**Swing-stroke label applicator, left-hand, 300 mm stroke**

**Who needs it and why**
- Pipe and profile works print labels on the line, then reach inside each pipe to stick them on.
- We build label printers in small series. This unit hangs on the printer, takes the printed label, swings it down, carries it into the pipe and blows it onto the inner wall.

**Goals**
- 60 units a year
- Labels 40 × 40 mm, up to 2 g; other sizes must be possible later
- 20 labels a minute
- Nominal stroke 300 mm; label's middle down to 250 mm below the unit's foot, depth adjustable
- Label crosses a gap of 5 to 10 mm to the wall
- Flat-sided profiles and pipes from 400 mm across, rim 60 mm below the unit's foot

**Limits**
- Height 600 mm, mass 7.5 kg: one person hangs it on the printer
- 24 V and 15 W from the printer; shop air at 4.5 bar by an 8 mm tube
- If power or air fails, the pad stays where it is
- A 100 N push at the top leaves no lasting bend
- Indoor factory use; the line provides guarding and the stop button

**Must fit the printer**
- Two upright 8 mm hinge pins on one axis, 142 mm apart, 7 mm beyond the unit's closing plane
- M6 thread 54 mm in front of that axis, 3 mm below the upper hinge's middle
- The unit swings aside without tools and can't lift off by accident
- The label is offered on a face that rises 30° toward the printer
- 15-pin D-sub for signals
- Pad position adjustable by 15 mm along the label feed, 25 mm across it and 5 mm in height

**Design reasoning**

**What the pad has to do**

The label lies on a face rising 30° and must end up parallel to an upright wall. That is a swing of 120°, followed by a straight drop. At 20 labels a minute a cycle lasts 3 s. With 400 mm/s and 400°/s, the moves take 2 × 295/400 + 2 × 120/400 = 2.1 s, which leaves 0.9 s for taking the label, blowing and switching.

I estimate the travelling mass at 1.9 kg, so its weight is 19 N. The label weighs nothing by comparison; the head sets the loads.

**Air or motors**

Lifting 19 N at 0.4 m/s takes 7.6 W at the load. A motor and screw at 50% efficiency would use the whole 15 W. Each axis needs only two end positions, and the label needs vacuum and blow air anyway. Both axes are therefore pneumatic, and electricity only switches seven 1 W valve coils and feeds the boards and sensors.

**A rail that leaves with the head**

A fixed rail would have to hang below the unit, where the pipe stands. Here the ball carriage is fixed and the size 20 rail travels. Its length adds up from the coupling block (41 mm), a 0.5 mm gap, the carriage's lower half (34.5), the holder's upper part (35), stop plate (5), buffer (8), travel (295) and stopper (11): 430 mm.

The cylinder could push in line with the rail, but 430 + 350 mm breaks the height limit. It stands beside the rail instead, nose down in a lug.

**Stroke force and the floating joint**

A 16 mm piston at 4.5 bar gives 0.45 × 201 = 90 N down and, less the 6 mm rod, 78 N up. With a tenth lost to the seals, 70 N lifts 19 N. A 12 mm piston would lift 38 N before losses, which leaves little for the chain and the rail's wipers.

The rod ends in a bolt that floats 0.5 mm to each side in an acetal bush, so the rail alone guides the head. A spring sits between bolt and head. When the stopper's buffer lands, the rod travels 3 mm further and a ring magnet on the bolt trips a sensor in the coupling block. The signal follows the stopper to any depth; a switch on the barrel would need resetting each time. Another 2 mm of stroke is kept for the buffer's give, so the head travels 295 mm.

The cylinder's 12 mm air cushions brake 400 mm/s at 0.4²/(2 × 0.012) = 6.7 m/s². At the bottom only 7 mm of that comes before the landing, and none at a 250 mm reach. A landing on the buffer at full speed carries ½ × 1.9 × 0.4² = 0.15 J. I estimate its peak at 240 N, still to be tested.

**Swing at the end of the rail**

A push cylinder on a crank loses half its lever 60° either side of the middle. A vane drive keeps its torque over the whole 120°: 0.45 × 22 × (17² − 8.5²)/2 = 1.07 N m, or 0.96 after losses. Even if 0.4 kg swung, all of it 60 mm out, holding it would take 0.24 N m.

The drive's own bearings carry the pad. A urethane-tipped bolt sets the pick-up angle; slots in the head bracket turn the housing 4° each way to set the lowered pad upright.

**Holding and releasing the label**

The pad has 20 holes of 1 mm. A film on its face opens only the 15 under a 40 × 40 mm label. The film's holes are 2 mm wide, so at 0.5 bar of vacuum they hold 15 × 3.14 × 0.05 = 2.4 N against 0.02 N of weight. A 240 N landing of 1.9 kg drags the label down the film with 0.25 N, which takes a friction of 0.11. Another label size takes another film or pad. A blow tube at the printer supports the label while it feeds.

**Finding the peel edge**

The crossbeam slides 20 mm along the feed on a dovetail, and the cylinder group slides on the crossbeam along a 30 mm scale. A screw sets height over about 10 mm. One diagonal screw closes the beam clamp on both crossbeam and holder. A limit screw keeps the crossbeam on its slide when its jaw is slack.

**Tubes that follow 295 mm**

Free loops would swing into the pipe. An energy chain of 31 links carries four tubes and two leads over the top and down a sheet channel on the head. Its bend drops by half the travel, 148 mm, and stays above the control box.

**Valves that stand still**

Stroke and swing have 5/3 valves with a closed centre. Without current or pilot air they trap the air on both sides. The shutoff valve at the inlet cuts the supply.

**Materials and processes for 60 sets**

Sixty sets don't justify moulds or dies. Plates, slides and head parts are milled from 6061-T6 and anodised. The front plate and stopper are 7075-T6: the front plate's neck sees about 290 MPa from a 100 N sideways push at the cylinder's tail, and the stopper's thin hooks clamp the rail's raceways. Round parts are turned. Covers and the chain channel are laser-cut, folded stainless sheet. Guide, cylinder, vane drive, valves, chain and fittings are bought.

**Assembly and service**

Hinges, boards and valve block go on the mounting plate first, then the front wall with its slide, and the box's top and bottom. Crossbeam, clamp and guide follow, then the cylinder on its front plate. The coupling block comes onto the rail from below, followed by the swing head. Chain, tubes and covers come last.

For service, a captive star knob frees the unit to swing on the printer's pins. A locking plate under the printer's hinge stops it lifting; it slides 9 mm aside for removal. The tall cover lifts off after one screw is slackened.

**Check against the brief**

- Label 40 × 40 mm, 2 g: its weight is held; its grip on landing is to be tested. If it slips, the head must land slower.
- 20 a minute: 2.1 s of motion in 3 s; to be tested.
- Stroke 300 mm: the cylinder has it, but the pad travels 295. Missed by 5 mm. Will 295 mm do? If not, cylinder, rail and tall cover must each grow by 5 mm.
- Reach 250 mm: met; the label's middle gets to 316 mm.
- Gap 5 to 10 mm: met at the low end. A throttle on the drive stands 38.9 mm from the swing axis and the film on the 11 mm pad 37.3 mm. At 5 mm from a flat wall 37.3 + 5 − 38.9 = 3.4 mm remains. An 8 mm pad would leave 0.4 mm, and a 400 mm pipe would touch. The thicker pad takes 2.6 mm of the height setting and 1.5 mm of the feed setting, which leaves about 7 and 18 mm. Blowing across 10 mm is to be tested.
- Openings from 400 mm: met from a gap of 5 mm, where the wall stands 42.3 mm from the swing axis. A 400 mm pipe curves in by 0.7 mm at the throttle, which leaves 2.7 mm.
- Rim at 60 mm: met; the swinging pad dips 49 mm below the foot.
- Height: met without the rail clamp, 536 mm, or about 545 with the height screw fully up. That leaves the clamp 55 mm, or 50 if the stroke grows.
- Mass: met without clamp and brake; volumes and bought weights add up to about 7.0 kg. They and their valve may add 1 kg, which would miss 7.5 kg by 0.5. The tall cover, 0.8 kg of stainless, must then become aluminium to save that.
- 24 V, 15 W: the coils take 7 W together; the total is to be tested.
- Pad stays on failure: missed on long stops, to be tested on short ones. Trapped air gives a little when a move is cut short, and it leaks. For long rests the stopper must be clamped down, and the pad may still swing down. A spring-closed, air-opened clamp must hold the rail and a like brake the swing shaft; their size, valve, mass and height have to be worked out, and so does the brake's clearance in a 400 mm pipe.
- 100 N push: the front plate's neck holds; a push from the front twists it to about 360 MPa equivalent, and 7075-T6 yields near 500. Its two M4 screws hold about 24 N m by friction (4 kN each, at 0.15) against 37 N m from the side, so it needs a second dowel. That joint, the clamped slides and the cylinder's thin barrel, which sees about 250 MPa, are to be tested. Soft 304 stainless yields near 210 MPa, so the cylinder is ordered with a hard-drawn barrel that yields at 350 MPa or more; its maker has yet to confirm that.
- Printer hinges, knob and plug: met; the pins' 142 and 7 mm, the knob's 54 and 3 mm and the plug's 15 pins are as asked.
- Position settings: the slides give 20, about 30 and about 10 mm, of which the thick pad leaves about 18, 30 and 7 mm. The energy chain's fixed end doesn't move with them, so how the chain runs at the ends of these ranges is to be tested.
- Swinging aside without tools, 30° pick-up and 8 mm air tube: met. The lock against lifting off is to be tested on the printer's hinge.
- Guarding and stop button: left to the line. Its stop cuts the 24 V and both drive valves close; holding still needs the clamp and brake.

Clamp, brake and second dowel aren't in the model that follows. They hold up its release, and so do the answer on the stroke and the maker's word on the barrel.

design.py (build123d, millimetres) builds the pieces and their assembly, and ends with product, the parts list, where each made piece names the folder of its shop programs. Its other words: bodies: what moves as one, the first standing still; joins: how the copies of a body hold; joints: a tree, each at 0 in the pose drawn; after: joints that move first; holds_by: the pair that keeps a setting, or hand, or load; stops: copies that meet at the end of a range; loops: pins that close a linkage; springs: their two ends; cables: drawn only; order: each copy with the way it comes from, and how far; show: about six seconds of the product at work; stands: false if it is held, hung or bolted down; mounted: what a wall, door or bench holds; limp: a chain's hinge; part_of: the larger machine; in_place: wound, tied or threaded where it sits; yearly: how many are made in a year; spec: the ratings, loads, sizes and flows of such a product; drives: what moves each axis; tools: tool points with their payload. Part 1 of 3:

FILE: design.py
"""Swing-stroke label applicator, left-hand, 300 mm stroke: it labels the inner walls of pipes."""
import math
from collections import namedtuple

from build123d import *


# ------------------------------------------------------------------ axes
STROKE, SWING = 300, 120
OVERTRAVEL = 3                               # the rod goes on so far after the stopper lands, and trips the end sensor
RESERVE = 2                                  # stroke left for the buffer's give and wear
LANDING = STROKE - OVERTRAVEL - RESERVE
PICKUP = 30                                  # the pad rises at this angle to the peel plate
RAIL_X, RAIL_Y, HEAD_Z = 39, -63, 97         # the rail's face, its middle and its foot
CYL_X, CYL_Y, CYL_Z = 63, -87, 173           # shoulder of the stroke cylinder's nose
AXIS_X, CHEEK_Y, AXIS_DROP = -4, -93, 50     # swing axis

# ------------------------------------------------------------------ frame
BOX_W, BOX_D, BOX_H = 70, 82, 263
SHEET, SHEET_R, RELIEF, SEAM = 1, 1, 2.5, 0.2
WALL_T, WALL_H, WALL_D, WALL_TOP_D, WALL_STEP, WALL_NOTCH = 8, 393, 124, 88, 285, 55
BASE_T, BASE_H, BASE_X, UPRIGHT_X = 10, 295, 8.5, 5
LUG_X, LUG_LOW, LUG_HIGH = 106, 24, 51       # the base plate's lug for the blow tube
GROOVE_X, GROOVE_W, GROOVE_DEEP, GROOVE_Z = 42, 32, 3.5, 103
BAND_Z, BAND_DEEP = 32, 0.4
ROW_Z, ROW_PITCH, ROW_COUNT = 117, 10, 17
DUCT_W, DUCT_Z = 9, (226, 250)               # notch for the cylinder's tubes and lead
LID_T, LID_LIP, LID_REBATE = 10, 2, 1
BOX_COVER_BACK, BOX_SCREW_X, BOX_SCREW_Z = 62, 20, 6.5
POST_X, POST_Y, POST_T, POST_H, POST_NOTCH = 30, 61, 10, 61, 11
HOOD_X, HOOD_Y, HOOD_Z, HOOD_W, HOOD_D, HOOD_H = 14, -120.5, 208.2, 64, 107, 324
HOOD_SCREW_Y, HOOD_SCREW_Z = -71.5, 212
HOOD_LAP = 16                                # the brake can't close so deep a U: the far side is lapped on
GROMMET_D = 18.5
CASE_Z, CASE_H, CASE_D, CASE_L, CASE_SCREW = 60, 223, 41, 39, (11.5, 9.5)   # cover of the controller
HINGE_Y, HINGE_Z, HINGE_R, HINGE_H, LEAF_T, LEAF_L = 79, (235, 377), 7, 24, 8, 47   # lower hinge
HINGE_SCREW_Y = (39.5, 65)
LOCK_AT, LOCK_T, KNOB_AT, ANGLE_AT, GLAND_AT = (59.5, 356), 2, (25, 374), (29, 349), (102, 88)
LOCK_EDGE, LOCK_TRAVEL = 13.5, 9             # the locking plate's edge, and its finger when slid back, clear the printer's R7 knuckle
KNOB_H, KNOB_THREAD = 8, 6                   # a low head, 6 clear of the chain; its thread
BLOW_X, BLOW_Z, BLOW_D, BLOW_L, BLOW_SEAT = 96, 18.5, 8, 97, 2
JET_FIRST, JET_PITCH, JET_COUNT, JET_AIM = 16, 6.5, 11, 125
SHUTOFF_AT, SHUTOFF_SCREWS = (18, 19, 280), [(-8.6, -9), (-8.6, 9)]

# ------------------------------------------------------------------ setting slides
DOVE, DOVE_ANGLE, FIT = 3, 60, 0.02          # depth and flank of the dovetails; play of a clamped seat
DOVE_FLARE = DOVE / math.tan(math.radians(DOVE_ANGLE))
SLIDE_Z, SLIDE_NECK, SLIDE_X = 162, 34, (-48, 22)
FEED_RANGE, LIMIT_X = (-17, 3), 25           # the crossbeam's travel along the label feed, and the screw that ends it
ENTRY, ENTRY_L = 0.8, 5                      # lead-in of the slides and of the rail's seat
BEAM_X, BEAM_Z, BEAM_T, BEAM_H, BEAM_L, BEAM_GAP = -7, 190, 12, 40, 98, 0.3
FOOT_W, FOOT_T, FOOT_H, HEEL_H, HEEL_Y, LIP_W, LIP_T = 30, 17, 44, 48, 11, 53, 7
VEE_X, VEE_DEEP, VEE_START, BEAM_BEVEL = 8.5, 2.5, -24, 1.5
JAW_T, JAW_H, JAW_SCREW = 13, 9, (7, -7.5)
CLAMP_L, CLAMP_H, CLAMP_CORNER, CLAMP_WEB, CLAMP_HOOK, CLAMP_MOUTH, CLAMP_SLIT = 54, 60, 38, 8, 4, 18.4, 2
CLAMP_ROOT = 15.5                            # where its slit ends
CLAMP_LIP = CLAMP_WEB + DOVE - 0.2
CLAMP_THROAT = BEAM_H / 2 + BEAM_T - VEE_X - VEE_DEEP + FIT
HOLDER_T, HOLDER_W, HOLDER_Z, HOLDER_DOVE = 12.5, 52, (-42, 35), 40
LEDGE_H, FRONT_RIB = 2, 4                    # the carriage's datum edge; the rib behind the cylinder's lug
EAR_X, EAR_R, EAR_T = 8.6, 5.5, 4
SETTER_THREAD, SETTER_SHANK, SETTER_L = 4, 6, 24   # the user's height setting, 10 mm
FRONT_T, FRONT_X, FRONT_Z, FRONT_SCREWS, FRONT_PIN, NOSE_LUG_T, NOSE_LUG_R = 9, 22, 160.5, 40, 10, 7.5, 11
STOP_T, STOP_BAR, STOPPER_T, BUFFER_D, BUFFER_H, BUFFER_AT = 5, 8, 11, 14, 8, (-8.5, -8)

# ------------------------------------------------------------------ stroke
RAIL_L, RAIL_H, RAIL_W, RAIL_PITCH, RAIL_END = 430, 17.5, 20, 60, 20      # size 20 profile rail
RAIL_PROFILE = [(0, 8), (2, 10), (4, 10), (7, 7), (10, 7), (12.5, 10), (RAIL_H, 10)]
CAR_X, CAR_Z, CAR_W, CAR_L, CAR_H, CAR_HOLES = 28.5, 173, 42, 69, 22, 32
CYL_BORE, CYL_L, CYL_CAP, NOSE_L, TAIL_L, PISTON_L, ROD_D, ROD_OUT, ROD_THREAD = 16, 350, 17, 17, 12, 20, 6, 22, 16   # ISO 6432
BARREL_R, TAIL_FLATS, NEEDLE_ANGLE = 8.65, 12, -135
CUSHION_L, CUSHION_D, CUSHION_ROOM = 12, 7.5, 9                           # air cushions at both ends
EYE_R, EYE_PITCH = 11.8, 26                                               # eyes of the tube clips on the barrel
CLIPS_BEHIND, CLIPS_BEFORE = (48, (107, 167)), (-90, (87, 272))           # their angle, and their heights above the nose
BLOCK_X, BLOCK_Y, BLOCK_H, BLOCK_STEP, BLOCK_BEVEL, LEG_H = (-8.5, 12), (-10, 37), 41, 2, 1.5, 31
SPRING_SEAT, SPRING_ROOM, BUSH_D, BUSH_L, BOLT_D, NUT_H = 15, 14.5, 12, 13, 8, 5
FLOAT = 0.5                                  # the bolt's play to each side: the rail guides the head, and the rod takes no side load
BUSH_BORE = BOLT_D + 2 * FLOAT
RING_D, RING_H, RING_GAP, LIFT_T = 12, 3, 1, 1.6                                      # ring magnet, the air above it, lift washer
SPRING_WIRE, SPRING_D, SPRING_FITTED, SPRING_FREE = 1.2, 13.5, 27.5, 36
END_SENSOR_AT, SENSOR_D, SENSOR_L = (8.5, -6.5), 3, 24
SENSE = 2                                    # a sensor's Hall element lies so far behind its tip: on over +3 mT along it, off under +2 mT
END_OFFSET = 1                               # element above the ring magnet's middle: +7 mT at rest, -3.6 mT after the overtravel

# ------------------------------------------------------------------ swing
CHEEK_R, BRACKET_T, BRACKET_D, BRACKET_TAPER = 27, 6, 51, 40
GUIDE_SCREWS = [(26, 35), (36, 35)]          # the second is the stop bolt of the swing
DOME_R, DOME_HEAD, DOME_THREAD = 4, 5, 25
GUIDE_X, GUIDE_Y, GUIDE_H = (16, 41), (29, 54), 8
FLANGE_T, FLANGE_BORE, FLANGE_SPIGOT, RUN_GAP = 5, 9, 0.8, 0.5
HUB_R, HUB_H, SHAFT_D, SHAFT_FLAT, FLAT_ANGLE, SLIT_W = 15, 15, 8, 3, 20, 1
CORNER_R, CORNER_AT = 1.3, (1.9, 2.2)        # the shaft's seats are relieved at both edges of its flat
SLOT_R, SLOT_ANGLE, SLOT_SWEEP, SLOT_W = 20.5, 72, 18, 3.4
SWITCH_R, SWITCH_ANGLE, SWITCH_Z, SWITCH_GROOVE, SWITCH_LEAD = 20, -45, 3.5, 3.1, 4
MAGNET_ANGLES = (SWITCH_ANGLE + SWING + 1, SWITCH_ANGLE - 7)              # swung and home: 4 mT at each end, on for the last 6 degrees
TRIM, TRIM_W, TRIM_DEEP = 4, 8.2, 2.6        # the rotary cylinder turns so far each way in the cheek's sunk slots
VANE_SPARE = 2                               # the vane's travel is sold as 120 to 124 degrees
DRIVE_R, DRIVE_L, DRIVE_SPLIT, DRIVE_FLAT, PORT_Z, PORT_ANGLES = 25, 40, 18, 22.5, -33, (130, 180)
CHAMBER_R, CHAMBER_Z, VANE_HUB, VANE_HALF, STATOR_ANGLE = 17, (-31, -9), 8.5, 12, 155
TIE_R, TIE_ANGLES, MOUNT_R, MOUNT_ANGLES, PILOT_D = 21.7, (80, 230, 335), 21.5, (10, 130, 250), 16
ARM_R, ARM_T, ARM_ROOT, SEAT_X, SEAT_TOP = 20.5, 10, -14, (31.5, 62.5), -5
# Swung down, the pad's face stands 10 beyond the cheek: a wall 5 from the label clears the throttles by 3.
PAD_X, PAD_TOP, PAD_T, PAD_Z, FOIL_T = (32.5, 88), -26, 11, (-73, -27), 0.3
LABEL_W, LABEL_H = 40, 40                    # pad and foil are made for the label of the order, which ends at the pad's tip
PAD_MID = sum(PAD_Z) / 2
DUCTS, PAD_GALLERY, PAD_INLET = [37 + 15.5 * k for k in range(4)], -62, -40
SUCTION = [(x, PAD_MID + 8 * k) for x in DUCTS for k in range(-2, 3)]
SUCTION_D, FOIL_HOLE = 1, 2
PIERCED = [(x, z) for x, z in SUCTION if x - FOIL_HOLE > PAD_X[1] - LABEL_H and abs(z - PAD_MID) + FOIL_HOLE < LABEL_W / 2]
PAD_PORTS, PAD_SCREWS, PAD_PINS = [(DUCTS[0], -19), (DUCTS[1], -10)], [(44.7, -34), (44.7, -46)], [(59, -32), (59, -47)]

# ------------------------------------------------------------------ energy chain
LINK, LINK_W, LINK_H = 20, 22, 15
CHAIN_X, CHAIN_Y, CHAIN_Z = 45, 74, 296      # first pivot
RISING, ARC, LINKS, ROLLING = 9, 8, 31, 17   # links in the rising leg, joints in the bend, all links, joints that work
BEND = 180 / ARC
END_SCREWS = (12, 20)                        # from an end piece's pivot
LINK_ANGLES = [BEND * min(max(k - RISING + 1, 0), ARC) for k in range(LINKS + 1)]
PIVOTS = [Vector(CHAIN_X, CHAIN_Y, CHAIN_Z) + sum((Vector(0, 0, LINK).rotate(Axis.X, a) for a in LINK_ANGLES[:k]), Vector()) for k in range(LINKS + 1)]
CHANNEL_T, CHANNEL_W, CHANNEL_SIDE, CHANNEL_L, CHANNEL_BARE, CHANNEL_Z = 1.5, 27, 10, 324, 52, 99
CHANNEL_GAP, CHANNEL_SCREWS = 0.6, (7, 22)
CHANNEL_Y = PIVOTS[-1].Y - LINK_H / 2 - CHANNEL_GAP - CHANNEL_T

# ------------------------------------------------------------------ inside the control box
MANIFOLD_X, MANIFOLD_Y, MANIFOLD_Z, MANIFOLD_D, MANIFOLD_H = 28, 28, 198, 49, 58
STATIONS = [7 + 11.5 * k for k in range(4)]  # vacuum and support air, stroke, blow air, swing
BLOW_STATION = STATIONS[2]
ROWS, GALLERY_X = (11.5, 23), 5.2
PORT_1, PORT_PITCH, VALVE_T, VALVE_SCREWS = -23, 6.5, 15.5, 19.5
MANIFOLD_SCREWS = [(7, -50), (42, -50), (24.5, -10)]
EJECTOR_X, EJECTOR_Z, EJECTOR_SCREWS, EJECTOR_T = 17, 96, 70, 13
BOARD_T, SPACER_H, BOARD_MARGIN = 1.6, 5, 4
BOARDS = {"controller": (140, 32, 105, 182), "valves": (48, 52, 50, 110), "sensors": (52, 52, 50, 56)}   # height, width, y, z
THROTTLE_AXIS, THROTTLE_ARM, ELBOW_AXIS, ELBOW_ARM, FITTING_H = 6.5, 16.5, 9, 15, 14

PITCH = {2: 0.4, 2.5: 0.45, 3: 0.5, 4: 0.7, 5: 0.8, 6: 1, 7: 1, 12: 1.5, 16: 1.5}
CLEAR = {2.5: 2.9, 3: 3.4, 4: 4.5, 5: 5.5, 6: 6.6}
CAP = {2.5: (4.5, 2), 3: (5.5, 2.5), 4: (7, 3), 5: (8.5, 4)}      # ISO 4762: head, key
TICK_DEEP, TICK_ANGLE, LEAD_IN = 0.3, 60, 0.3
X, Y, Z = Vector(1, 0, 0), Vector(0, 1, 0), Vector(0, 0, 1)
CUT = Mode.SUBTRACT

# ------------------------------------------------------------------ where the pieces' origins lie
WALL = Location((BOX_W, 0, 0))
TOP = Location((0, 0, BOX_H))
POST = Location((POST_X, POST_Y, BOX_H))
SLIDE = Location((GROOVE_X, 0, SLIDE_Z))
BEAM = Location((BEAM_X, 0, BEAM_Z))
CLAMP = Location((BEAM_X + BEAM_T, RAIL_Y, BEAM_Z - BEAM_H / 2))
HOLDER = Location((CAR_X, RAIL_Y, CAR_Z))
STOP = HOLDER * Pos(0, 0, HOLDER_Z[1])
SETTER = Location((EAR_X, RAIL_Y, STOP.position.Z))
FRONT = Location((FRONT_X, RAIL_Y - HOLDER_W / 2, FRONT_Z))
CYLINDER = Location((CYL_X, CYL_Y, CYL_Z))
RAIL = Location((RAIL_X, RAIL_Y, HEAD_Z))
STOPPER = Location((RAIL_X, RAIL_Y, STOP.position.Z + STOP_T + BUFFER_H + LANDING))
BLOCK = Location((CYL_X, CYL_Y, HEAD_Z))
SPRING = BLOCK * Pos(0, 0, SPRING_SEAT + 1.5)
BOLT = CYLINDER * Pos(0, 0, -ROD_OUT - NUT_H)
BRACKET = Location((AXIS_X, CHEEK_Y, HEAD_Z - AXIS_DROP))
FLANGE = BRACKET * Rot(90, 0, 0)
DRIVE = FLANGE * Location((0, 0, -BRACKET_T), (0, 0, PICKUP))
CHANNEL = Location((CHAIN_X, CHANNEL_Y, CHANNEL_Z))
LINK_PLACES = [Location(p, (a, 0, 0)) for p, a in zip(PIVOTS, LINK_ANGLES)]
HOOD = Location((HOOD_X + HOOD_W / 2, HOOD_Y, HOOD_Z))
CASE = Plane((BOX_W - CASE_D, WALL_D - CASE_L, CASE_Z + CASE_H / 2), x_dir=Z, z_dir=Y).location
MANIFOLD = Location((MANIFOLD_X, MANIFOLD_Y, MANIFOLD_Z))
VALVES = [MANIFOLD * Pos(0, y, PORT_1) for y in STATIONS]
EJECTOR = Location((EJECTOR_X, BASE_T, EJECTOR_Z))
SHUTOFF = Location(SHUTOFF_AT)
INLET = SHUTOFF * Pos(0, 0, 24)
BLOW = Location((BLOW_X, 0, BLOW_Z), (90, 0, 0))
BLOW_TUBE = BLOW * Location((0, 0, -BLOW_SEAT), (0, 0, JET_AIM))
HINGES = [Location((BOX_W + WALL_T + HINGE_R, HINGE_Y, z)) for z in HINGE_Z]
LOCK = Plane((BOX_W + WALL_T, *LOCK_AT), x_dir=Y, z_dir=X).location
BOARD_PLACES = {name: Location((BOX_W - SPACER_H, y, z), (0, -90, 0)) for name, (_, _, y, z) in BOARDS.items()}


# ------------------------------------------------------------------ features
def polar(r, angle, z=0):
    return Vector(r * math.cos(math.radians(angle)), r * math.sin(math.radians(angle)), z)


def facing(at, way, x=None):
    """A place whose z points along way."""
    return Plane(Vector(at), x_dir=x, z_dir=way).location


def mirrored(half):
    """A closed outline from its half above the first axis."""
    return [*half, *((u, -v, *radius) for u, v, *radius in reversed(half))]


def block(xs, ys, zs, mode=Mode.ADD):
    with Locations([(sum(xs) / 2, sum(ys) / 2, sum(zs) / 2)]):
        Box(*(abs(b - a) for a, b in (xs, ys, zs)), mode=mode)


def rod(d, at, way, length, mode=Mode.ADD):
    with Locations(facing(at, way)):
        Cylinder(d / 2, length, align=(Align.CENTER, Align.CENTER, Align.MIN), mode=mode)


def cone(d, at, way, length, mode=CUT):
    with Locations(facing(at, way)):
        Cone(d / 2, 0, length, align=(Align.CENTER, Align.CENTER, Align.MIN), mode=mode)


def across(axis, at):
    """The sketch plane square to an axis: (y, z) on x, (x, z) on y, (x, y) on z."""
    return {"x": Plane.YZ.offset(at), "y": Plane.XZ.offset(-at), "z": Plane.XY.offset(at)}[axis]


def prism(axis, span, corners, mode=Mode.ADD):
    """Sketches corners (u, v) or (u, v, radius) and extrudes them over span."""
    with BuildSketch(across(axis, span[0])) as sketch:
        Polygon(*[c[:2] for c in corners], align=None)
        for u, v, r in (c for c in corners if len(c) == 3):
            fillet(sketch.vertices().sort_by_distance((u, v, 0))[0], r)
    extrude(sketch.sketch, span[1] - span[0], dir={"x": X, "y": Y, "z": Z}[axis], mode=mode)


def slot(axis, span, a, b, width, mode=CUT):
    with BuildSketch(across(axis, span[0])) as sketch:
        SlotCenterPoint((Vector(a) + Vector(b)) / 2, b, width)
    extrude(sketch.sketch, span[1] - span[0], dir={"x": X, "y": Y, "z": Z}[axis], mode=mode)


def arc_slots(axis, span, radius, angles, sweep, width):
    with BuildSketch(across(axis, span[0])) as sketch:
        for a in angles:
            with BuildLine(mode=Mode.PRIVATE):
                arc = CenterArc((0, 0), radius, a - sweep / 2, sweep)
            SlotArc(arc, width)
    extrude(sketch.sketch, span[1] - span[0], dir={"x": X, "y": Y, "z": Z}[axis], mode=CUT)


def hexagon(flats, at, way, length, mode=Mode.ADD):
    with BuildSketch(Plane(Vector(at), z_dir=way)) as sketch:
        RegularPolygon(flats / 2, 6, major_radius=False)
    extrude(sketch.sketch, length, mode=mode)


def turned(profile, mode=Mode.ADD, start=0, sweep=360):
    """Revolves (radius, z) points about z."""
    with BuildSketch(Plane.XZ.rotated((0, 0, start))) as sketch:
        Polygon(*profile, align=None)
    revolve(sketch.sketch, Axis.Z, sweep, mode=mode)


def sector(radii, zs, middle, half, mode=Mode.ADD):
    turned([(radii[0], zs[0]), (radii[1], zs[0]), (radii[1], zs[1]), (radii[0], zs[1])], mode, middle - half, 2 * half)


def engrave(lines, up, deep=TICK_DEEP, angle=TICK_ANGLE):
    """V grooves along lines on a face that looks along up, with the cutter's round ends."""
    high = deep + 0.2
    half = high * math.tan(math.radians(angle / 2))
    grooves = []
    for a, b in lines:
        run = Vector(b) - Vector(a)
        with BuildPart() as groove:
            prism("x", (0, run.length), [(0, -deep), (half, 0.2), (-half, 0.2)])
            turned([(0, -deep), (half, 0.2), (0, 0.2)], start=90, sweep=180)
            mirror(about=Plane.YZ.offset(run.length / 2))
        grooves.append(facing(a, up, run) * groove.part)
    add(grooves, mode=CUT)


# A hole: at is its mouth, way points into the metal; sink is (diameter, depth) of a counterbore, or (diameter, 0) of a countersink.
Bore = namedtuple("Bore", "kind d at way depth through sink")


def plain(d, at, way, depth, through=True, sink=None):
    return Bore("drill", d, Vector(at), way, depth, through, sink)


def tapped(d, at, way, depth, through=False):
    return Bore("tap", d, Vector(at), way, depth, through, None)


def reamed(d, at, way, depth, through=True):
    return Bore("ream", d, Vector(at), way, depth, through, (d + 2 * LEAD_IN, 0))


def counterbored(m, at, way, depth, deep=None):
    return plain(CLEAR[m], at, way, depth, sink=(CAP[m][0] + 1, deep or m + 0.3))


def countersunk(m, at, way, depth):
    return plain(CLEAR[m], at, way, depth, sink=(2.24 * m, 0))


def pilot(hole):
    """Diameter and depth of the drill that goes before a tap or a reamer."""
    if hole.kind == "tap":
        return round(hole.d - PITCH[hole.d], 2), hole.depth + (0 if hole.through else 2 * PITCH[hole.d])
    if hole.kind == "ream":
        return round(hole.d - 0.2, 1) if hole.d < 13 else math.floor(4 * hole.d - 0.8) / 4, hole.depth + (0 if hole.through else 1)
    return hole.d, hole.depth


def drill(holes):
    """Cuts a table of holes."""
    cutters = []
    for hole in holes:
        d, depth = pilot(hole)
        side = [(hole.d / 2, 0)]
        if hole.sink:
            r, deep = hole.sink[0] / 2, hole.sink[1]
            side = [(r, 0), (r, deep), (hole.d / 2, deep)] if deep else [(r, 0), (hole.d / 2, r - hole.d / 2)]
        side.append((hole.d / 2, hole.depth))
        if depth > hole.depth:
            side += [(d / 2, hole.depth), (d / 2, depth)]
        with BuildPart() as cutter:
            turned([(0, 0), *side, (0, depth + (0 if hole.through else 0.3 * d))])
        cutters.append(facing(hole.at, hole.way) * cutter.part)
    for way in dict.fromkeys(tuple(hole.way) for hole in holes):
        add([c for c, hole in zip(cutters, holes) if tuple(hole.way) == way], mode=CUT)


def seats(place, holes, lift=0):
    """The places of the screws in these holes."""
    return [place * facing(h.at + h.way * ((h.sink[1] if h.sink else 0) - lift), -h.way) for h in holes]


def board_holes(name):
    h, w = BOARDS[name][:2]
    return [(i * (h / 2 - BOARD_MARGIN), j * (w / 2 - BOARD_MARGIN)) for i in (-1, 1) for j in (-1, 1)]


BOARD_POSTS = [BOARD_PLACES[name] * Pos(*p) for name in BOARDS for p in board_holes(name)]

# ================================================================== frame
BASE_SCREWS = [(BASE_T / 2, z) for z in (70, 170, 280)]
LID_SCREW_Y, POST_SCREW_Z = (22, 55), (12, 50)
CASE_HOLES = [plain(CLEAR[3], (s * (CASE_H / 2 - CASE_SCREW[0]), 0, CASE_L - CASE_SCREW[1]), Y, SHEET) for s in (-1, 1)]
CASE_POSTS = [(BOX_W, p.position.Y, p.position.Z) for p in seats(CASE, CASE_HOLES)]
WALL_SCREWS = [counterbored(4, (WALL_T, y, z), -X, WALL_T) for y, z in (
    *((MANIFOLD_Y + y, MANIFOLD_Z + z) for y, z in MANIFOLD_SCREWS), *BASE_SCREWS,
    *((y, z) for z in (LID_T / 2, BOX_H - LID_T / 2) for y in LID_SCREW_Y),
    *((POST_Y + POST_T / 2, BOX_H + z) for z in POST_SCREW_Z))]
WALL_HINGE_SCREWS = [countersunk(5, (0, y, z), X, WALL_T) for z in HINGE_Z for y in HINGE_SCREW_Y]
WALL_PINS = [reamed(3, (WALL_T, sum(HINGE_SCREW_Y) / 2, z), -X, WALL_T) for z in HINGE_Z]
KNOB_HOLE = tapped(6, (WALL_T, *KNOB_AT), -X, WALL_T, True)._replace(sink=(8, KNOB_THREAD))     # the knob's thread draws back into it
SUPPORT_HOLE_Y = 40                                                         # way of the support air
WALL_HOLES = [
    *WALL_SCREWS, *WALL_HINGE_SCREWS, *WALL_PINS,
    *(tapped(3, (0, p.position.Y, p.position.Z), X, WALL_T, True) for p in BOARD_POSTS),
    *(tapped(3, (0, y, z), X, WALL_T, True) for _, y, z in CASE_POSTS),
    tapped(4, (0, *LOCK_AT), X, WALL_T, True), tapped(6, (0, *ANGLE_AT), X, WALL_T, True), tapped(12, (0, *GLAND_AT), X, WALL_T, True),
    KNOB_HOLE, plain(8, (0, SUPPORT_HOLE_Y, BLOW_Z), X, WALL_T)]


def make_mounting_plate():
    """Lies against the printer and hangs on its hinges."""
    with BuildPart() as p:
        prism("x", (0, WALL_T), [(0, WALL_NOTCH), (BASE_T, WALL_NOTCH, 3), (BASE_T, 0), (WALL_D, 0, 4), (WALL_D, WALL_STEP, 2),
                                 (WALL_TOP_D, WALL_STEP, 10), (WALL_TOP_D, WALL_H, 4), (0, WALL_H, 4)])
        drill(WALL_HOLES)
    return p.part


BASE_HOLES = [
    *(tapped(4, (GROOVE_X, GROOVE_DEEP, ROW_Z + ROW_PITCH * k), Y, BASE_T - GROOVE_DEEP, True) for k in range(ROW_COUNT)),
    *(tapped(3, (SHUTOFF_AT[0] + x, BASE_T, SHUTOFF_AT[2] + z), -Y, BASE_T, True) for x, z in SHUTOFF_SCREWS),
    *(tapped(4, (EJECTOR_X, BASE_T, EJECTOR_Z + s * EJECTOR_SCREWS / 2), -Y, BASE_T, True) for s in (-1, 1)),
    *(tapped(4, (BOX_W, y, z), -X, 9.4) for y, z in BASE_SCREWS),
    reamed(12, (BLOW_X, 0, BLOW_Z), Y, BASE_T)]
BASE_TICKS = [((GROOVE_X - GROOVE_W / 2 - 6, 0, z), (GROOVE_X - GROOVE_W / 2 + 1, 0, z)) for z in range(BEAM_Z - 40, BASE_H, ROW_PITCH)]


def make_base_plate():
    """Front of the control box, with the groove, holes and scale by which the works set the crossbeam for each type of applicator."""
    left, right = GROOVE_X - GROOVE_W / 2, GROOVE_X + GROOVE_W / 2
    with BuildPart() as p:
        prism("y", (0, BASE_T), [(BASE_X, 0), (LUG_X, 0, 2), (LUG_X, LUG_LOW, 4), (BOX_W, LUG_HIGH, 5), (BOX_W, DUCT_Z[0]),
                                 (BOX_W - DUCT_W, DUCT_Z[0], 3.5), (BOX_W - DUCT_W, DUCT_Z[1], 3.5), (BOX_W, DUCT_Z[1]), (BOX_W, BASE_H),
                                 (UPRIGHT_X, BASE_H, 1), (UPRIGHT_X, BOX_H + 3), (BASE_X, BOX_H + 3, 3)])
        prism("y", (0, GROOVE_DEEP), [(left, GROOVE_Z + 4, 6), (right, GROOVE_Z + 4, 6), (right, BASE_H), (left, BASE_H)], CUT)
        block((0, LUG_X), (0, BAND_DEEP), (BAND_Z, GROOVE_Z), CUT)
        drill(BASE_HOLES)
        engrave(BASE_TICKS, -Y)
    return p.part


def lid(inward):
    """Top or bottom of the control box: its outer face is z = 0, and the cover lies in its rebate."""
    for rim, depth in ((0, LID_LIP), (LID_REBATE, LID_T)):
        prism("z", sorted((0, inward * depth)), [(rim, rim, 2.5 - rim), (BASE_X - 1.5, rim), (BASE_X - 1.5, BASE_T + 1.5, 3),
                                                 (BASE_X + 4, BASE_T + 1.5, 3), (BASE_X + 7, BASE_T), (BOX_W, BASE_T),
                                                 (BOX_W, BOX_D - rim), (rim, BOX_D - rim, 2.5 - rim)])


def lid_holes(inward):
    return [*(tapped(4, (BOX_W, y, inward * LID_T / 2), -X, 10) for y in LID_SCREW_Y),
            tapped(3, (BOX_SCREW_X, BOX_D - LID_REBATE, inward * BOX_SCREW_Z), -Y, 7)]


TOP_HOLES = [*lid_holes(-1), plain(14, (*SHUTOFF_AT[:2], 0), -Z, LID_T),
             *(plain(6, (MANIFOLD_X + x, MANIFOLD_Y + STATIONS[0], 0), -Z, LID_T) for x in ROWS)]
BOTTOM_HOLES = [*lid_holes(1), *(plain(6, (EJECTOR_X, y, 0), Z, LID_T) for y in (25, 40, 55))]      # exhaust vents


def make_top_plate():
    with BuildPart() as p:
        lid(-1)
        prism("z", (-LID_T, 0), [(CHAIN_X + i * 10, CHAIN_Y + j * 5.2, 2) for i, j in ((-1, -1), (1, -1), (1, 1), (-1, 1))], CUT)
        drill(TOP_HOLES)
    return p.part


def make_bottom_plate():
    with BuildPart() as p:
        lid(1)
        drill(BOTTOM_HOLES)
    return p.part


POST_WEB = CHAIN_Y - LINK_H / 2 - POST_Y
POST_HOLES = [*(tapped(4, (BOX_W - POST_X, POST_T / 2, z), -X, 10) for z in POST_SCREW_Z),
              *(tapped(3, (CHAIN_X - POST_X, POST_WEB, CHAIN_Z - BOX_H - s), -Y, POST_WEB, True) for s in END_SCREWS)]


def make_chain_post():
    """Holds the fixed end of the energy chain in a groove."""
    left, right = (CHAIN_X - POST_X + s * (LINK_W / 2 + 0.5) for s in (-1, 1))
    with BuildPart() as p:
        prism("y", (0, POST_T), [(0, 0), (BOX_W - POST_X, 0), (BOX_W - POST_X, POST_H), (right, POST_H), (right, POST_H - POST_NOTCH, 2),
                                 (left, POST_H - POST_NOTCH, 2), (left, POST_H), (0, POST_H)])
        block((left, right), (POST_WEB, POST_T), (0, POST_H), CUT)
        drill(POST_HOLES)
    return p.part


HINGE_HOLES = [reamed(8.1, (0, 0, HINGE_H / 2), -Z, HINGE_H),                # for the printer's 8 mm hinge pin
               *(tapped(5, (-HINGE_R, y - HINGE_Y, 0), X, LEAF_T, True) for y in HINGE_SCREW_Y),
               reamed(3, (-HINGE_R, WALL_PINS[0].at.Y - HINGE_Y, 0), X, 4.5, False)]


def make_hinge():
    r = HINGE_R
    with BuildPart() as p:
        prism("z", (-HINGE_H / 2, HINGE_H / 2), [(-r, -LEAF_L), (LEAF_T - r, -LEAF_L), (LEAF_T - r, -r - 2, 5.5), (r, -3, 6), (r, r, 6.9), (-r, r, 6.9)])
        drill(HINGE_HOLES)
    return p.part


def make_locking_plate():
    """Slides under the printer's hinge so that the unit can't be lifted out."""
    tip = LOCK_EDGE + LOCK_TRAVEL
    with BuildPart() as p:
        prism("z", (0, LOCK_T), [(-9, 7, 2), (LOCK_EDGE, 7, 2), (LOCK_EDGE, -8, 2), (tip, -8, 2), (tip, -17, 2), (-9, -17, 2)])
        slot("z", (0, LOCK_T), (0, 0), (LOCK_TRAVEL, 0), CLEAR[4])
    return p.part


# ================================================================== covers
def hood(width, depth, length, right):
    """Sheet folded to a U along z, its web on y = 0, with a flap over the upper end; right is the depth of its right side."""
    w, t, r = width / 2, SHEET, SHEET_R
    prism("z", (0, length - RELIEF), [(-w, depth), (-w, 0, r + t), (w, 0, r + t), (w, right), (w - t, right), (w - t, t, r), (t - w, t, r), (t - w, depth)])
    prism("x", (RELIEF - w, w - RELIEF), [(0, length - RELIEF), (0, length, r + t), (RELIEF, length), (RELIEF, length - t), (t, length - t, r), (t, length - RELIEF)])
    block((t + SEAM - w, w - t - SEAM), (RELIEF, depth), (length - t, length))
    for s, side in ((-1, depth), (1, right)):
        block((s * w, s * (w - t)), (RELIEF, side), (length - RELIEF, length))


HOOD_HOLE = plain(GROMMET_D, (CYL_X - HOOD.position.X, CYL_Y - HOOD_Y, HOOD_H), -Z, SHEET)
HOOD_SLOT = (HOOD_SCREW_Y - HOOD_Y, HOOD_SCREW_Z - HOOD_Z)


def make_tall_cover():
    """Lowered over the grommet on the cylinder's tail; its slot drops behind the head of one screw. Front and top each have a flange for the far side."""
    w, t, r, h = HOOD_W / 2, SHEET, SHEET_R, HOOD_H
    with BuildPart() as p:
        hood(HOOD_W, HOOD_D, h, HOOD_LAP)
        block((w - RELIEF, w), (HOOD_LAP, HOOD_D), (h - t, h), CUT)
        prism("y", (HOOD_LAP + RELIEF, HOOD_D), [(w - RELIEF, h), (w, h, r + t), (w, h - HOOD_LAP), (w - t, h - HOOD_LAP), (w - t, h - t, r), (w - RELIEF, h - t)])
        drill([HOOD_HOLE])
        slot("x", (-HOOD_W / 2, SHEET - HOOD_W / 2), (HOOD_SLOT[0], -5), HOOD_SLOT, CLEAR[4])
    return p.part


def make_cover_side():
    """The tall cover's right side: it laps both flanges and is spot-welded to them"""
    with BuildPart() as p:
        block((HOOD_W / 2, HOOD_W / 2 + SHEET), (RELIEF, HOOD_D), (0, HOOD_H - RELIEF))
    return p.part


def make_board_cover():
    with BuildPart() as p:
        hood(CASE_H, CASE_D, CASE_L, CASE_D)
        drill(CASE_HOLES)
    return p.part


BOX_COVER_Z = (LID_LIP + 0.2, BOX_H - LID_LIP - 0.2)
BOX_COVER_FRONT = BASE_X - 0.3
BOX_COVER_HOLES = [plain(CLEAR[3], (BOX_SCREW_X, BOX_D, z), -Y, SHEET) for z in (BOX_SCREW_Z, BOX_H - BOX_SCREW_Z)]


def make_box_cover():
    t, r = SHEET, SHEET_R
    with BuildPart() as p:
        prism("z", BOX_COVER_Z, [(BOX_COVER_FRONT, 0), (BOX_COVER_FRONT, t), (t, t, r), (t, BOX_D - t, r), (BOX_COVER_BACK, BOX_D - t),
                                 (BOX_COVER_BACK, BOX_D), (0, BOX_D, r + t), (0, 0, r + t)])
        drill(BOX_COVER_HOLES)
    return p.part


# ================================================================== setting slides
SLIDE_HOLES = [counterbored(4, (0, -DOVE, s * ROW_PITCH / 2), Y, DOVE + GROOVE_DEEP, 4.2) for s in (-1, 1)]


def make_slide_plate():
    """A dovetail along the label feed, keyed in the base plate's groove"""
    limit = BEAM_X + LIMIT_X - GROOVE_X
    with BuildPart() as p:
        prism("x", SLIDE_X, mirrored([(-DOVE, SLIDE_NECK / 2 + DOVE_FLARE * 0.8), (-DOVE * 0.8, SLIDE_NECK / 2 + DOVE_FLARE * 0.8), (0, SLIDE_NECK / 2)]))
        block((0.05 - GROOVE_W / 2, GROOVE_W / 2 - 0.05), (0, GROOVE_DEEP), (-13, 13))
        slot("y", (-DOVE, 0), *((limit + x, 0) for x in FEED_RANGE), 4.3)
        drill(SLIDE_HOLES)
    return p.part


HOOK_Z = SLIDE_Z + SLIDE_NECK / 2 - BEAM_Z
LIMIT_HOLE = tapped(4, (LIMIT_X, -DOVE, SLIDE_Z - BEAM_Z), -Y, FOOT_T - DOVE, True)
BEAM_HOLES = [counterbored(5, (*JAW_SCREW, 0), -Z, FOOT_H), LIMIT_HOLE]
BEAM_TICKS = [*(((2.2 if k % 5 == 0 else 3.8, -50 - k, 0), (5.5, -50 - k, 0)) for k in range(31)),
              *(((FOOT_W + k, -0.8, 0), (FOOT_W + k, -4.5 if k % 5 == 0 else -3, 0)) for k in range(21))]
BEAM_VEES = [((VEE_X, VEE_START, z), (VEE_X, -BEAM_L - 4, z)) for z in (0, -BEAM_H)]


def make_crossbeam():
    """Hooks over the slide plate and carries the cylinder group between two V grooves. With the jaw slack, the limit screw keeps it on."""
    with BuildPart() as p:
        prism("x", (0, BEAM_T), [(-BEAM_GAP, 0), (-BEAM_L, 0, 6), (-BEAM_L, -BEAM_H, 6), (-BEAM_GAP, -BEAM_H)])
        prism("z", (-BEAM_H, 0), [(0, -BEAM_L), (BEAM_BEVEL, -BEAM_L), (0, BEAM_BEVEL - BEAM_L)], CUT)
        prism("z", (-BEAM_H, 0), [(BEAM_T, -BEAM_L), (BEAM_T, ENTRY - BEAM_L), (BEAM_T - ENTRY, -BEAM_L)], CUT)
        prism("z", (-HEEL_H, 0), [(0, -BEAM_GAP), (0, -FOOT_T), (FOOT_W, -FOOT_T, 1), (FOOT_W, -LIP_T, 7.5), (LIP_W, -LIP_T), (LIP_W, -BEAM_GAP)])
        prism("z", (-BEAM_H, 0), [(1, -HEEL_Y), (1, -30), (BEAM_T, -30), (BEAM_T, -FOOT_T, 7.5), (25, -FOOT_T), (25, -HEEL_Y)])   # corner radii
        prism("x", (0, LIP_W), [(0, HOOK_Z), (-DOVE, HOOK_Z + DOVE_FLARE), (-DOVE, -FOOT_H), (-HEEL_Y, -FOOT_H), (-HEEL_Y, -HEEL_H), (0, -HEEL_H)], CUT)
        for line, up in zip(BEAM_VEES, (Z, -Z)):
            engrave([line], up, VEE_DEEP, 90)
        drill(BEAM_HOLES)
        engrave(BEAM_TICKS, Z)
    return p.part


JAW_HOLES = [tapped(5, (*JAW_SCREW, 1 - HEEL_H), -Z, JAW_H + 1, True)._replace(sink=(CLEAR[5], 1.5))]


def make_beam_jaw():
    """Rocks on the crossbeam's heel and bites the dovetail's lower flank."""
    neck, slope = HOOK_Z - SLIDE_NECK, DOVE_FLARE / DOVE
    with BuildPart() as p:
        prism("x", (0, FOOT_W), [(-BEAM_GAP, neck - BEAM_GAP * slope), (-(neck + HEEL_H) / slope, -HEEL_H, 7.2), (-JAW_T, -HEEL_H),
                                 (-JAW_T, -HEEL_H - JAW_H, 1.5), (-BEAM_GAP, -HEEL_H - JAW_H, 1.5)])
        drill(JAW_HOLES)
    return p.part


DIAGONAL = (Y - Z).normalized()
CLAMP_REACH = CLAMP_CORNER / math.sqrt(2)
CLAMP_SCREW = plain(CLEAR[4], X * CLAMP_WEB / 2 - DIAGONAL * CLAMP_REACH, DIAGONAL, CLAMP_REACH - CLAMP_SLIT / 2)
CLAMP_HOLES = [tapped(SETTER_THREAD, (EAR_X - CLAMP.position.X, 0, CLAMP_H / 2), -Z, 18), CLAMP_SCREW,
               tapped(4, X * CLAMP_WEB / 2 + DIAGONAL * CLAMP_REACH, -DIAGONAL, CLAMP_REACH - CLAMP_SLIT / 2, True)._replace(sink=(CLEAR[4], 14))]
POINTER = [Vector(-CLAMP_HOOK, y, BEAM_H / 2 + z) for y, z in ((0, 1), (3, 6), (-3, 6))]      # the crossbeam's scale is read against it
POINTER_LINES = [(a + (b - a) * 0.12, b + (a - b) * 0.12) for a, b in zip(POINTER, POINTER[1:] + POINTER[:1])]


def make_beam_clamp():
    """Slit along its diagonal, so that one screw shuts it on the crossbeam and on the holder."""
    y, z, c = CLAMP_L / 2, CLAMP_H / 2, CLAMP_CORNER
    with BuildPart() as p:
        prism("x", (-CLAMP_HOOK, CLAMP_LIP), mirrored([(-y, c - y), (z - c, z), (c - z, z), (y, c - y)]))
        prism("y", (-y, y), mirrored([(-CLAMP_HOOK, CLAMP_MOUTH), (CLAMP_MOUTH - CLAMP_THROAT, CLAMP_MOUTH), (0, CLAMP_THROAT)]), CUT)
        prism("z", (-z, z), mirrored([(CLAMP_WEB, HOLDER_DOVE / 2 + FIT), (CLAMP_WEB + DOVE, HOLDER_DOVE / 2 + FIT - DOVE_FLARE)]), CUT)
        with Locations(facing((0, CLAMP_ROOT, CLAMP_ROOT), -Y - Z, X)):
            Box(40, CLAMP_SLIT, CLAMP_H, align=(Align.CENTER, Align.CENTER, Align.MIN), mode=CUT)
        drill(CLAMP_HOLES)
        engrave(POINTER_LINES, -X)
    return p.part


CAR_SCREWS = [(i * CAR_HOLES / 2, j * CAR_HOLES / 2) for i in (-1, 1) for j in (-1, 1)]
STOP_SCREWS = [(-3.5, -17), (-3.5, 4)]
HOLDER_SCREWS = [counterbored(5, (-HOLDER_T - DOVE, y, z), X, HOLDER_T + DOVE, 9) for y, z in CAR_SCREWS]
HOLDER_HOLES = [*HOLDER_SCREWS, plain(6.1, (EAR_X - CAR_X, 0, HOLDER_Z[1]), -Z, EAR_T),
                *(tapped(3, (*at, HOLDER_Z[1]), -Z, 7.5) for at in STOP_SCREWS),
                *(tapped(4, (FRONT_X - CAR_X, -HOLDER_W / 2, FRONT_Z - CAR_Z + s * FRONT_SCREWS / 2), Y, 9) for s in (-1, 1)),
                reamed(3, (FRONT_X - CAR_X, -HOLDER_W / 2, FRONT_Z - CAR_Z + FRONT_PIN), Y, 4.5, False)]


def make_holder():
    """Carries the carriage against a datum edge; its dovetail slides in the clamp, and its ear hangs on the setting screw."""
    face, ear, foot = -HOLDER_T - DOVE, EAR_X - CAR_X, HOLDER_Z[0]
    with BuildPart() as p:
        prism("z", HOLDER_Z, mirrored([(face, HOLDER_DOVE / 2 - DOVE_FLARE * 0.2), (face + DOVE * 0.2, HOLDER_DOVE / 2 - DOVE_FLARE * 0.2),
                                       (-HOLDER_T, HOLDER_DOVE / 2 - DOVE_FLARE), (-HOLDER_T, HOLDER_W / 2), (0, HOLDER_W / 2)]))
        slot("z", (HOLDER_Z[1] - EAR_T, HOLDER_Z[1]), (ear, 0), (-HOLDER_T, 0), 2 * EAR_R, Mode.ADD)
        block((face, face + 1.2), (-HOLDER_W / 2, HOLDER_W / 2), (HOLDER_Z[1] - EAR_T - 5.5, HOLDER_Z[1] - EAR_T), CUT)     # room for the E-ring
        block((0, LEDGE_H), (-HOLDER_W / 2, -CAR_W / 2), HOLDER_Z)
        prism("y", (-HOLDER_W / 2, HOLDER_W / 2), [(face, foot), (face + ENTRY, foot), (face, foot + ENTRY)], CUT)
        for s in (-1, 1):
            prism("x", (face, -HOLDER_T), [(s * (HOLDER_DOVE / 2 - DOVE_FLARE - ENTRY), foot), (s * HOLDER_DOVE / 2, foot), (s * HOLDER_DOVE / 2, foot + ENTRY_L)], CUT)
        drill(HOLDER_HOLES)
    return p.part


SETTER_HEAD, SETTER_KEY, SETTER_SOCKET = 5.5, 2.5, 3
SETTER_GROOVE = (5, -EAR_T - 0.8, -EAR_T)                                   # DIN 6799 size 5
SETTER_PROFILE = [(SETTER_THREAD / 2 - 0.5, -SETTER_L), (SETTER_THREAD / 2, 0.5 - SETTER_L), (SETTER_THREAD / 2, -SETTER_SHANK), (3, -SETTER_SHANK),
                  (3, 0), (5, 0), (5, 1.5), (2.5, SETTER_HEAD)]


def groove(d, low, high):
    turned([(d / 2, low), (d, low), (d, high), (d / 2, high)], CUT)


def make_setting_screw():
    with BuildPart() as p:
        turned([(0, -SETTER_L), *SETTER_PROFILE, (0, SETTER_HEAD)])
        groove(*SETTER_GROOVE)
        drill([plain(SETTER_KEY, (0, 0, SETTER_HEAD), -Z, SETTER_SOCKET + 1, False)])
        hexagon(SETTER_KEY, (0, 0, SETTER_HEAD - SETTER_SOCKET), Z, SETTER_SOCKET, CUT)
    return p.part


NOSE = CYLINDER.position - FRONT.position
FRONT_SCREW_HOLES = [counterbored(4, (0, -FRONT_T, s * FRONT_SCREWS / 2), Y, FRONT_T) for s in (-1, 1)]
FRONT_HOLES = [*FRONT_SCREW_HOLES, reamed(3, (0, 0, FRONT_PIN), -Y, 4.5, False), reamed(16.1, NOSE, -Z, NOSE_LUG_T)]   # ISO 6432 nose, M16 x 1.5


def make_front_plate():
    """The stroke cylinder stands in its lug."""
    top, under, r = NOSE.Z, NOSE.Z - NOSE_LUG_T, NOSE_LUG_R
    with BuildPart() as p:
        prism("y", (-FRONT_T, 0), [(-5, -27.5), (19.5, -27.5), (26, under, 2.6), (NOSE.X, under), (NOSE.X, top), (25.5, top, 2.6), (14, 33.5), (-5, 33.5)])
        prism("z", (under, top), [(11, -FRONT_T), (NOSE.X + r, -FRONT_T, 7), (NOSE.X + r, NOSE.Y + r, 9), (NOSE.X - r, NOSE.Y + r, 5),
                                  (NOSE.X - r, FRONT_RIB, 3.2), (11, FRONT_RIB)])
        drill(FRONT_HOLES)
    return p.part


STOP_FACE = HOOD_X + SHEET - CAR_X
STOP_SCREW_HOLES = [counterbored(3, (*at, STOP_T), -Z, STOP_T, 3.2) for at in STOP_SCREWS]
STOP_HOLES = [*STOP_SCREW_HOLES, tapped(4, (STOP_FACE, HOOD_SCREW_Y - RAIL_Y, HOOD_SCREW_Z - STOP.position.Z), X, 9)]


def make_stop_plate():
    """The stopper's buffer lands on it, and the tall cover is screwed to its bar."""
    gap, half = RAIL_X - CAR_X - 0.5, RAIL_W / 2 + 1
    with BuildPart() as p:
        prism("z", (0, STOP_T), mirrored([(STOP_FACE, 23, 1), (CAR_H, 23, 2), (CAR_H, half), (gap, half, 3)]))
        block((STOP_FACE, STOP_FACE + 6), (-17, 12), (STOP_T, STOP_BAR))
        drill(STOP_HOLES)
    return p.part


# ================================================================== stroke
STOPPER_BACK, THRUST_T, THRUST_W, THRUST_ROOM = -16, 4, 10, 5.5
STOPPER_HOLES = [tapped(5, (STOPPER_BACK, 0, STOPPER_T / 2), X, -STOPPER_BACK - THRUST_ROOM, True), tapped(4, (*BUFFER_AT, 0), Z, 6.5)]


def make_stopper():
    """A set screw at 2.5 N m draws its hooks into the rail's raceways: greased, it holds 480 N, and a landing at full speed gives 240 N."""
    side = THRUST_W / 2 + 0.3
    with BuildPart() as p:
        prism("z", (0, STOPPER_T), mirrored([(STOPPER_BACK, 19, 10), (9.5, 19, 6), (9.5, 7.4), (6.6, 7.4), (3.2, 10.8, 1.6), (-0.5, 10.8, 1.6),
                                             (-0.5, side), (-THRUST_ROOM, side, 1.6)]))
        drill(STOPPER_HOLES)
    return p.part


def make_thrust_piece():
    """Lies between set screw and rail, and bridges the rail's counterbores; the buffer's rim keeps it from dropping out."""
    with BuildPart() as p:
        block((-THRUST_T, 0), (-THRUST_W / 2, THRUST_W / 2), (0, STOPPER_T))
    return p.part


BLOCK_SCREWS = [(3, 16), (3, 32)]
BLOCK_BACK, RAIL_SEAT = CHANNEL_Y - CYL_Y, RAIL_X + RAIL_H - CYL_X
SENSOR_SCREW_Z, CLIP_AT = 12, (5, 34)
BLOCK_HOLES = [
    plain(SPRING_ROOM, (0, 0, BLOCK_H), -Z, BLOCK_H - SPRING_SEAT)._replace(kind="flat"),
    plain(RING_D + 2 * FLOAT, (0, 0, -BLOCK_STEP), Z, RING_H + RING_GAP)._replace(kind="flat"),
    plain(BUSH_D + 1, (0, 0, SPRING_SEAT + 1), -Z, 1, False),                # its point leaves the bush's lead-in
    reamed(BUSH_D, (0, 0, SPRING_SEAT), -Z, BUSH_L)._replace(sink=None),
    plain(SENSOR_D + 0.1, (*END_SENSOR_AT, BLOCK_H), -Z, BLOCK_H - 3, sink=(4, 16)),
    tapped(5, (RAIL_SEAT, RAIL_Y - CYL_Y, RAIL_END), X, 13),
    *(tapped(5, (*at, 0), Z, 12) for at in BLOCK_SCREWS),
    *(tapped(4, (CHAIN_X - CYL_X, BLOCK_BACK, CHANNEL_Z - HEAD_Z + z), -Y, 8) for z in CHANNEL_SCREWS),
    tapped(2, (BLOCK_X[1], END_SENSOR_AT[1], SENSOR_SCREW_Z), -X, 2.4, True),
    tapped(3, (BLOCK_X[1], *CLIP_AT), -X, 9, True)]


def make_coupling_block():
    """Joins the rail's foot, the head bracket and the chain channel, and takes the sprung adapter bolt. It hangs on the lift washer, clear of the magnet."""
    rail, seat = RAIL_Y - CYL_Y, RAIL_W / 2 + FIT
    with BuildPart() as p:
        prism("z", (-BLOCK_STEP, BLOCK_H), [(BLOCK_X[0], BLOCK_Y[0] + BLOCK_BEVEL), (BLOCK_X[0] + BLOCK_BEVEL, BLOCK_Y[0]), (BLOCK_X[1], BLOCK_Y[0]),
                                            (BLOCK_X[1], BLOCK_BACK), (-25, BLOCK_BACK), (-25, BLOCK_Y[1]), (BLOCK_X[0], BLOCK_Y[1])])
        block((-30, 30), (BLOCK_Y[1], 60), (LEG_H, BLOCK_H), CUT)
        block((-30, 30), (8.8, 60), (-BLOCK_STEP, 0), CUT)
        prism("x", (-30, RAIL_SEAT), [(rail + y, z) for z, y in mirrored([(0, seat), (BLOCK_H - ENTRY_L, seat), (BLOCK_H, seat + ENTRY)])], CUT)
        prism("z", (-BLOCK_STEP, 3), [(6, -15), (20, -15), (20, -4.3), (6, -4.3, 2.5)], CUT)     # shows the sensor's lamp
        drill(BLOCK_HOLES)
    return p.part


BOLT_L, BOLT_HEAD, BOLT_FLATS, BOLT_THREAD, CENTRE_DEEP = 56, (16, 5), 13, 13, 2.5
BOLT_NECK = (10, 24)                                                        # it guides the spring
BOLT_CLIP = HEAD_Z - BLOCK_STEP - LIFT_T - BOLT.position.Z
BOLT_GROOVE = (7, BOLT_CLIP - 0.95, BOLT_CLIP)                              # DIN 6799 size 7
BOLT_PROFILE = [(BOLT_D / 2 - 0.5, -BOLT_L), (BOLT_D / 2 - FIT, 0.5 - BOLT_L), (BOLT_D / 2 - FIT, -BOLT_NECK[1] - 1), (BOLT_NECK[0] / 2, -BOLT_NECK[1]),
                (BOLT_NECK[0] / 2, -BOLT_HEAD[1]), (BOLT_HEAD[0] / 2, -BOLT_HEAD[1]), (BOLT_HEAD[0] / 2, 0)]


def make_adapter_bolt():
    with BuildPart() as p:
        turned([(0, -BOLT_L), *BOLT_PROFILE, (0, 0)])
        groove(*BOLT_GROOVE)
        for s in (-1, 1):
            block((-10, 10), (s * BOLT_FLATS / 2, s * 10), (-BOLT_HEAD[1], 0), CUT)
        cone(CENTRE_DEEP * 2 * math.tan(math.radians(30)), (0, 0, -BOLT_L), Z, CENTRE_DEEP)
        drill([tapped(ROD_D, (0, 0, 0), -Z, BOLT_THREAD)])
    return p.part


NUT_PROFILE = [(9, 0), (9.5, 0.5), (9.5, NUT_H - 0.5), (9, NUT_H)]

def make_knurled_nut():
    """Locks the adapter bolt on the piston rod."""
    with BuildPart() as p:
        turned([(ROD_D / 2, 0), *NUT_PROFILE, (ROD_D / 2, NUT_H)])
    return p.part


BUSH_PROFILE = [(BUSH_D / 2 - 0.3, -BUSH_L), (BUSH_D / 2 + 0.03, 1 - BUSH_L), (BUSH_D / 2 + 0.03, 0), (7, 0), (7, 1)]


def make_bush():
    with BuildPart() as p:
        turned([(BUSH_BORE / 2, -BUSH_L), *BUSH_PROFILE, (BUSH_BORE / 2, 1)])
    return p.part


CHANNEL_HOLES = [plain(CLEAR[4], (0, CHANNEL_T, z), -Y, CHANNEL_T) for z in CHANNEL_SCREWS]
CHAIN_HOLES = [plain(3.2, (0, 0, PIVOTS[-1].Z - CHANNEL_Z - s), Y, CHANNEL_T) for s in END_SCREWS]
STAY_X, STAY_END, STAY_Z, STAY_RAIL_HOLE = RAIL_X + RAIL_H - CHAIN_X, RAIL_Y - CHANNEL_Y - 6, CHANNEL_L - 16, 5
STAY_HOLE = plain(6, (STAY_X + CHANNEL_T, RAIL_Y - CHANNEL_Y, HEAD_Z + RAIL_END + STAY_RAIL_HOLE * RAIL_PITCH - CHANNEL_Z), -X, CHANNEL_T)


def make_chain_channel():
    """Backs the falling leg of the energy chain. Its sides stop short, where the tubes leave; a stay ties its top to the rail."""
    w, t = CHANNEL_W / 2, CHANNEL_T
    with BuildPart() as p:
        prism("z", (CHANNEL_BARE, CHANNEL_L), [(-w, CHANNEL_SIDE), (-w, 0, 2 * t), (w, 0, 2 * t), (w, CHANNEL_SIDE),
                                               (w - t, CHANNEL_SIDE), (w - t, t, t), (t - w, t, t), (t - w, CHANNEL_SIDE)])
        block((3 * t - w, w - 3 * t), (0, t), (0, CHANNEL_BARE))
        block((w - 3 * t, w), (0, CHANNEL_SIDE), (STAY_Z - RELIEF, CHANNEL_L), CUT)
        prism("z", (STAY_Z, CHANNEL_L), [(0, t), (STAY_X + t, t, 2 * t), (STAY_X + t, STAY_END), (STAY_X, STAY_END), (STAY_X, 0, t), (0, 0)])
        drill([*CHANNEL_HOLES, *CHAIN_HOLES, STAY_HOLE])
    return p.part


# ================================================================== swing head
BRACKET_SCREWS = [countersunk(5, (CYL_X + x - AXIS_X, CYL_Y + y - CHEEK_Y, AXIS_DROP - BRACKET_T), Z, BRACKET_T) for x, y in BLOCK_SCREWS]
FLANGE_SCREWS = [polar(SLOT_R, SLOT_ANGLE + a, FLANGE_T) for a in (0, 180)]
TRIM_ANGLES = [a + PICKUP for a in MOUNT_ANGLES]
BRACKET_HOLES = [*BRACKET_SCREWS, reamed(PILOT_D, (0, 0, 0), Y, BRACKET_T),
                 *(tapped(3, (at.X, 0, at.Y), Y, BRACKET_T, True) for at in FLANGE_SCREWS),
                 *(tapped(4, (*at, AXIS_DROP), -Z, BRACKET_T, True) for at in GUIDE_SCREWS)]


def make_head_bracket():
    """An angle under the rail's foot; its top tapers to let the tubes pass. The slots under the sensor ring set the swung pad upright."""
    r, beside, under = CHEEK_R, CYL_X + BLOCK_X[0] - AXIS_X - 0.2, CYL_X + BLOCK_X[1] - AXIS_X - 1
    with BuildPart() as p:
        prism("z", (AXIS_DROP - BRACKET_T, AXIS_DROP), [(-r, 0), (beside, 0), (beside, 18, 2), (beside + 5, 18, 2), (beside + 5, 15), (under, 15, 2), (under, BRACKET_D, 2),
                                                        (BRACKET_TAPER - r, BRACKET_D), (-r, BRACKET_D - BRACKET_TAPER)])
        block((-r, r), (0, BRACKET_T), (0, AXIS_DROP))
        rod(2 * r, (0, 0, 0), Y, BRACKET_T)
        for deep, width in ((TRIM_DEEP, TRIM_W), (BRACKET_T, CLEAR[4])):
            arc_slots("y", (0, deep), MOUNT_R, TRIM_ANGLES, 2 * TRIM, width)
        drill(BRACKET_HOLES)
    return p.part


GUIDE = BRACKET * Pos(0, 0, AXIS_DROP - BRACKET_T - SHEET)
GUIDE_HOLES = [plain(CLEAR[4], (*at, 0), Z, SHEET) for at in GUIDE_SCREWS]


def make_cable_guide():
    """Keeps the tubes off the bracket's back edge."""
    t, r, (front, back) = SHEET, SHEET_R, GUIDE_Y
    with BuildPart() as p:
        prism("x", GUIDE_X, [(front, 0), (back, 0, r + t), (back, GUIDE_H), (back - t, GUIDE_H), (back - t, t, r), (front, t)])
        drill(GUIDE_HOLES)
    return p.part


def flatted(grow, zs, angle, mode=Mode.ADD):
    """The rotary cylinder's shaft end, 8 mm with one flat, or the seat that is cut for it."""
    with BuildSketch(Plane.XY.offset(zs[0]).rotated((0, 0, angle))) as sketch:
        Circle(SHAFT_D / 2 + grow)
        with Locations((SHAFT_FLAT + grow + 5, 0)):
            Rectangle(10, 10, mode=CUT)
        if mode == CUT:
            with Locations(*mirrored([CORNER_AT])):
                Circle(CORNER_R)
    extrude(sketch.sketch, zs[1] - zs[0], mode=mode)


def shaft_mouth(z, way, depth):
    """The pilot hole of a shaft's seat, whose countersink stays as the lead-in."""
    return plain(5, (0, 0, z), way, depth, sink=(SHAFT_D + 1, 0))


SWITCH_SCREW = tapped(2, polar(CHEEK_R, SWITCH_ANGLE, SWITCH_Z - 0.5), -polar(1, SWITCH_ANGLE), CHEEK_R - SWITCH_R - SWITCH_GROOVE / 2, True)
FLANGE_TICKS = [(polar(CHEEK_R, a, 0.5), polar(CHEEK_R, a, 3.5 if a % 12 == 4 else 2.5)) for a in range(88, 113, 3)]
FLANGE_PROFILE = [(PILOT_D / 2 - 0.05, -FLANGE_SPIGOT), (PILOT_D / 2 - 0.05, 0), (CHEEK_R, 0), (CHEEK_R, FLANGE_T)]
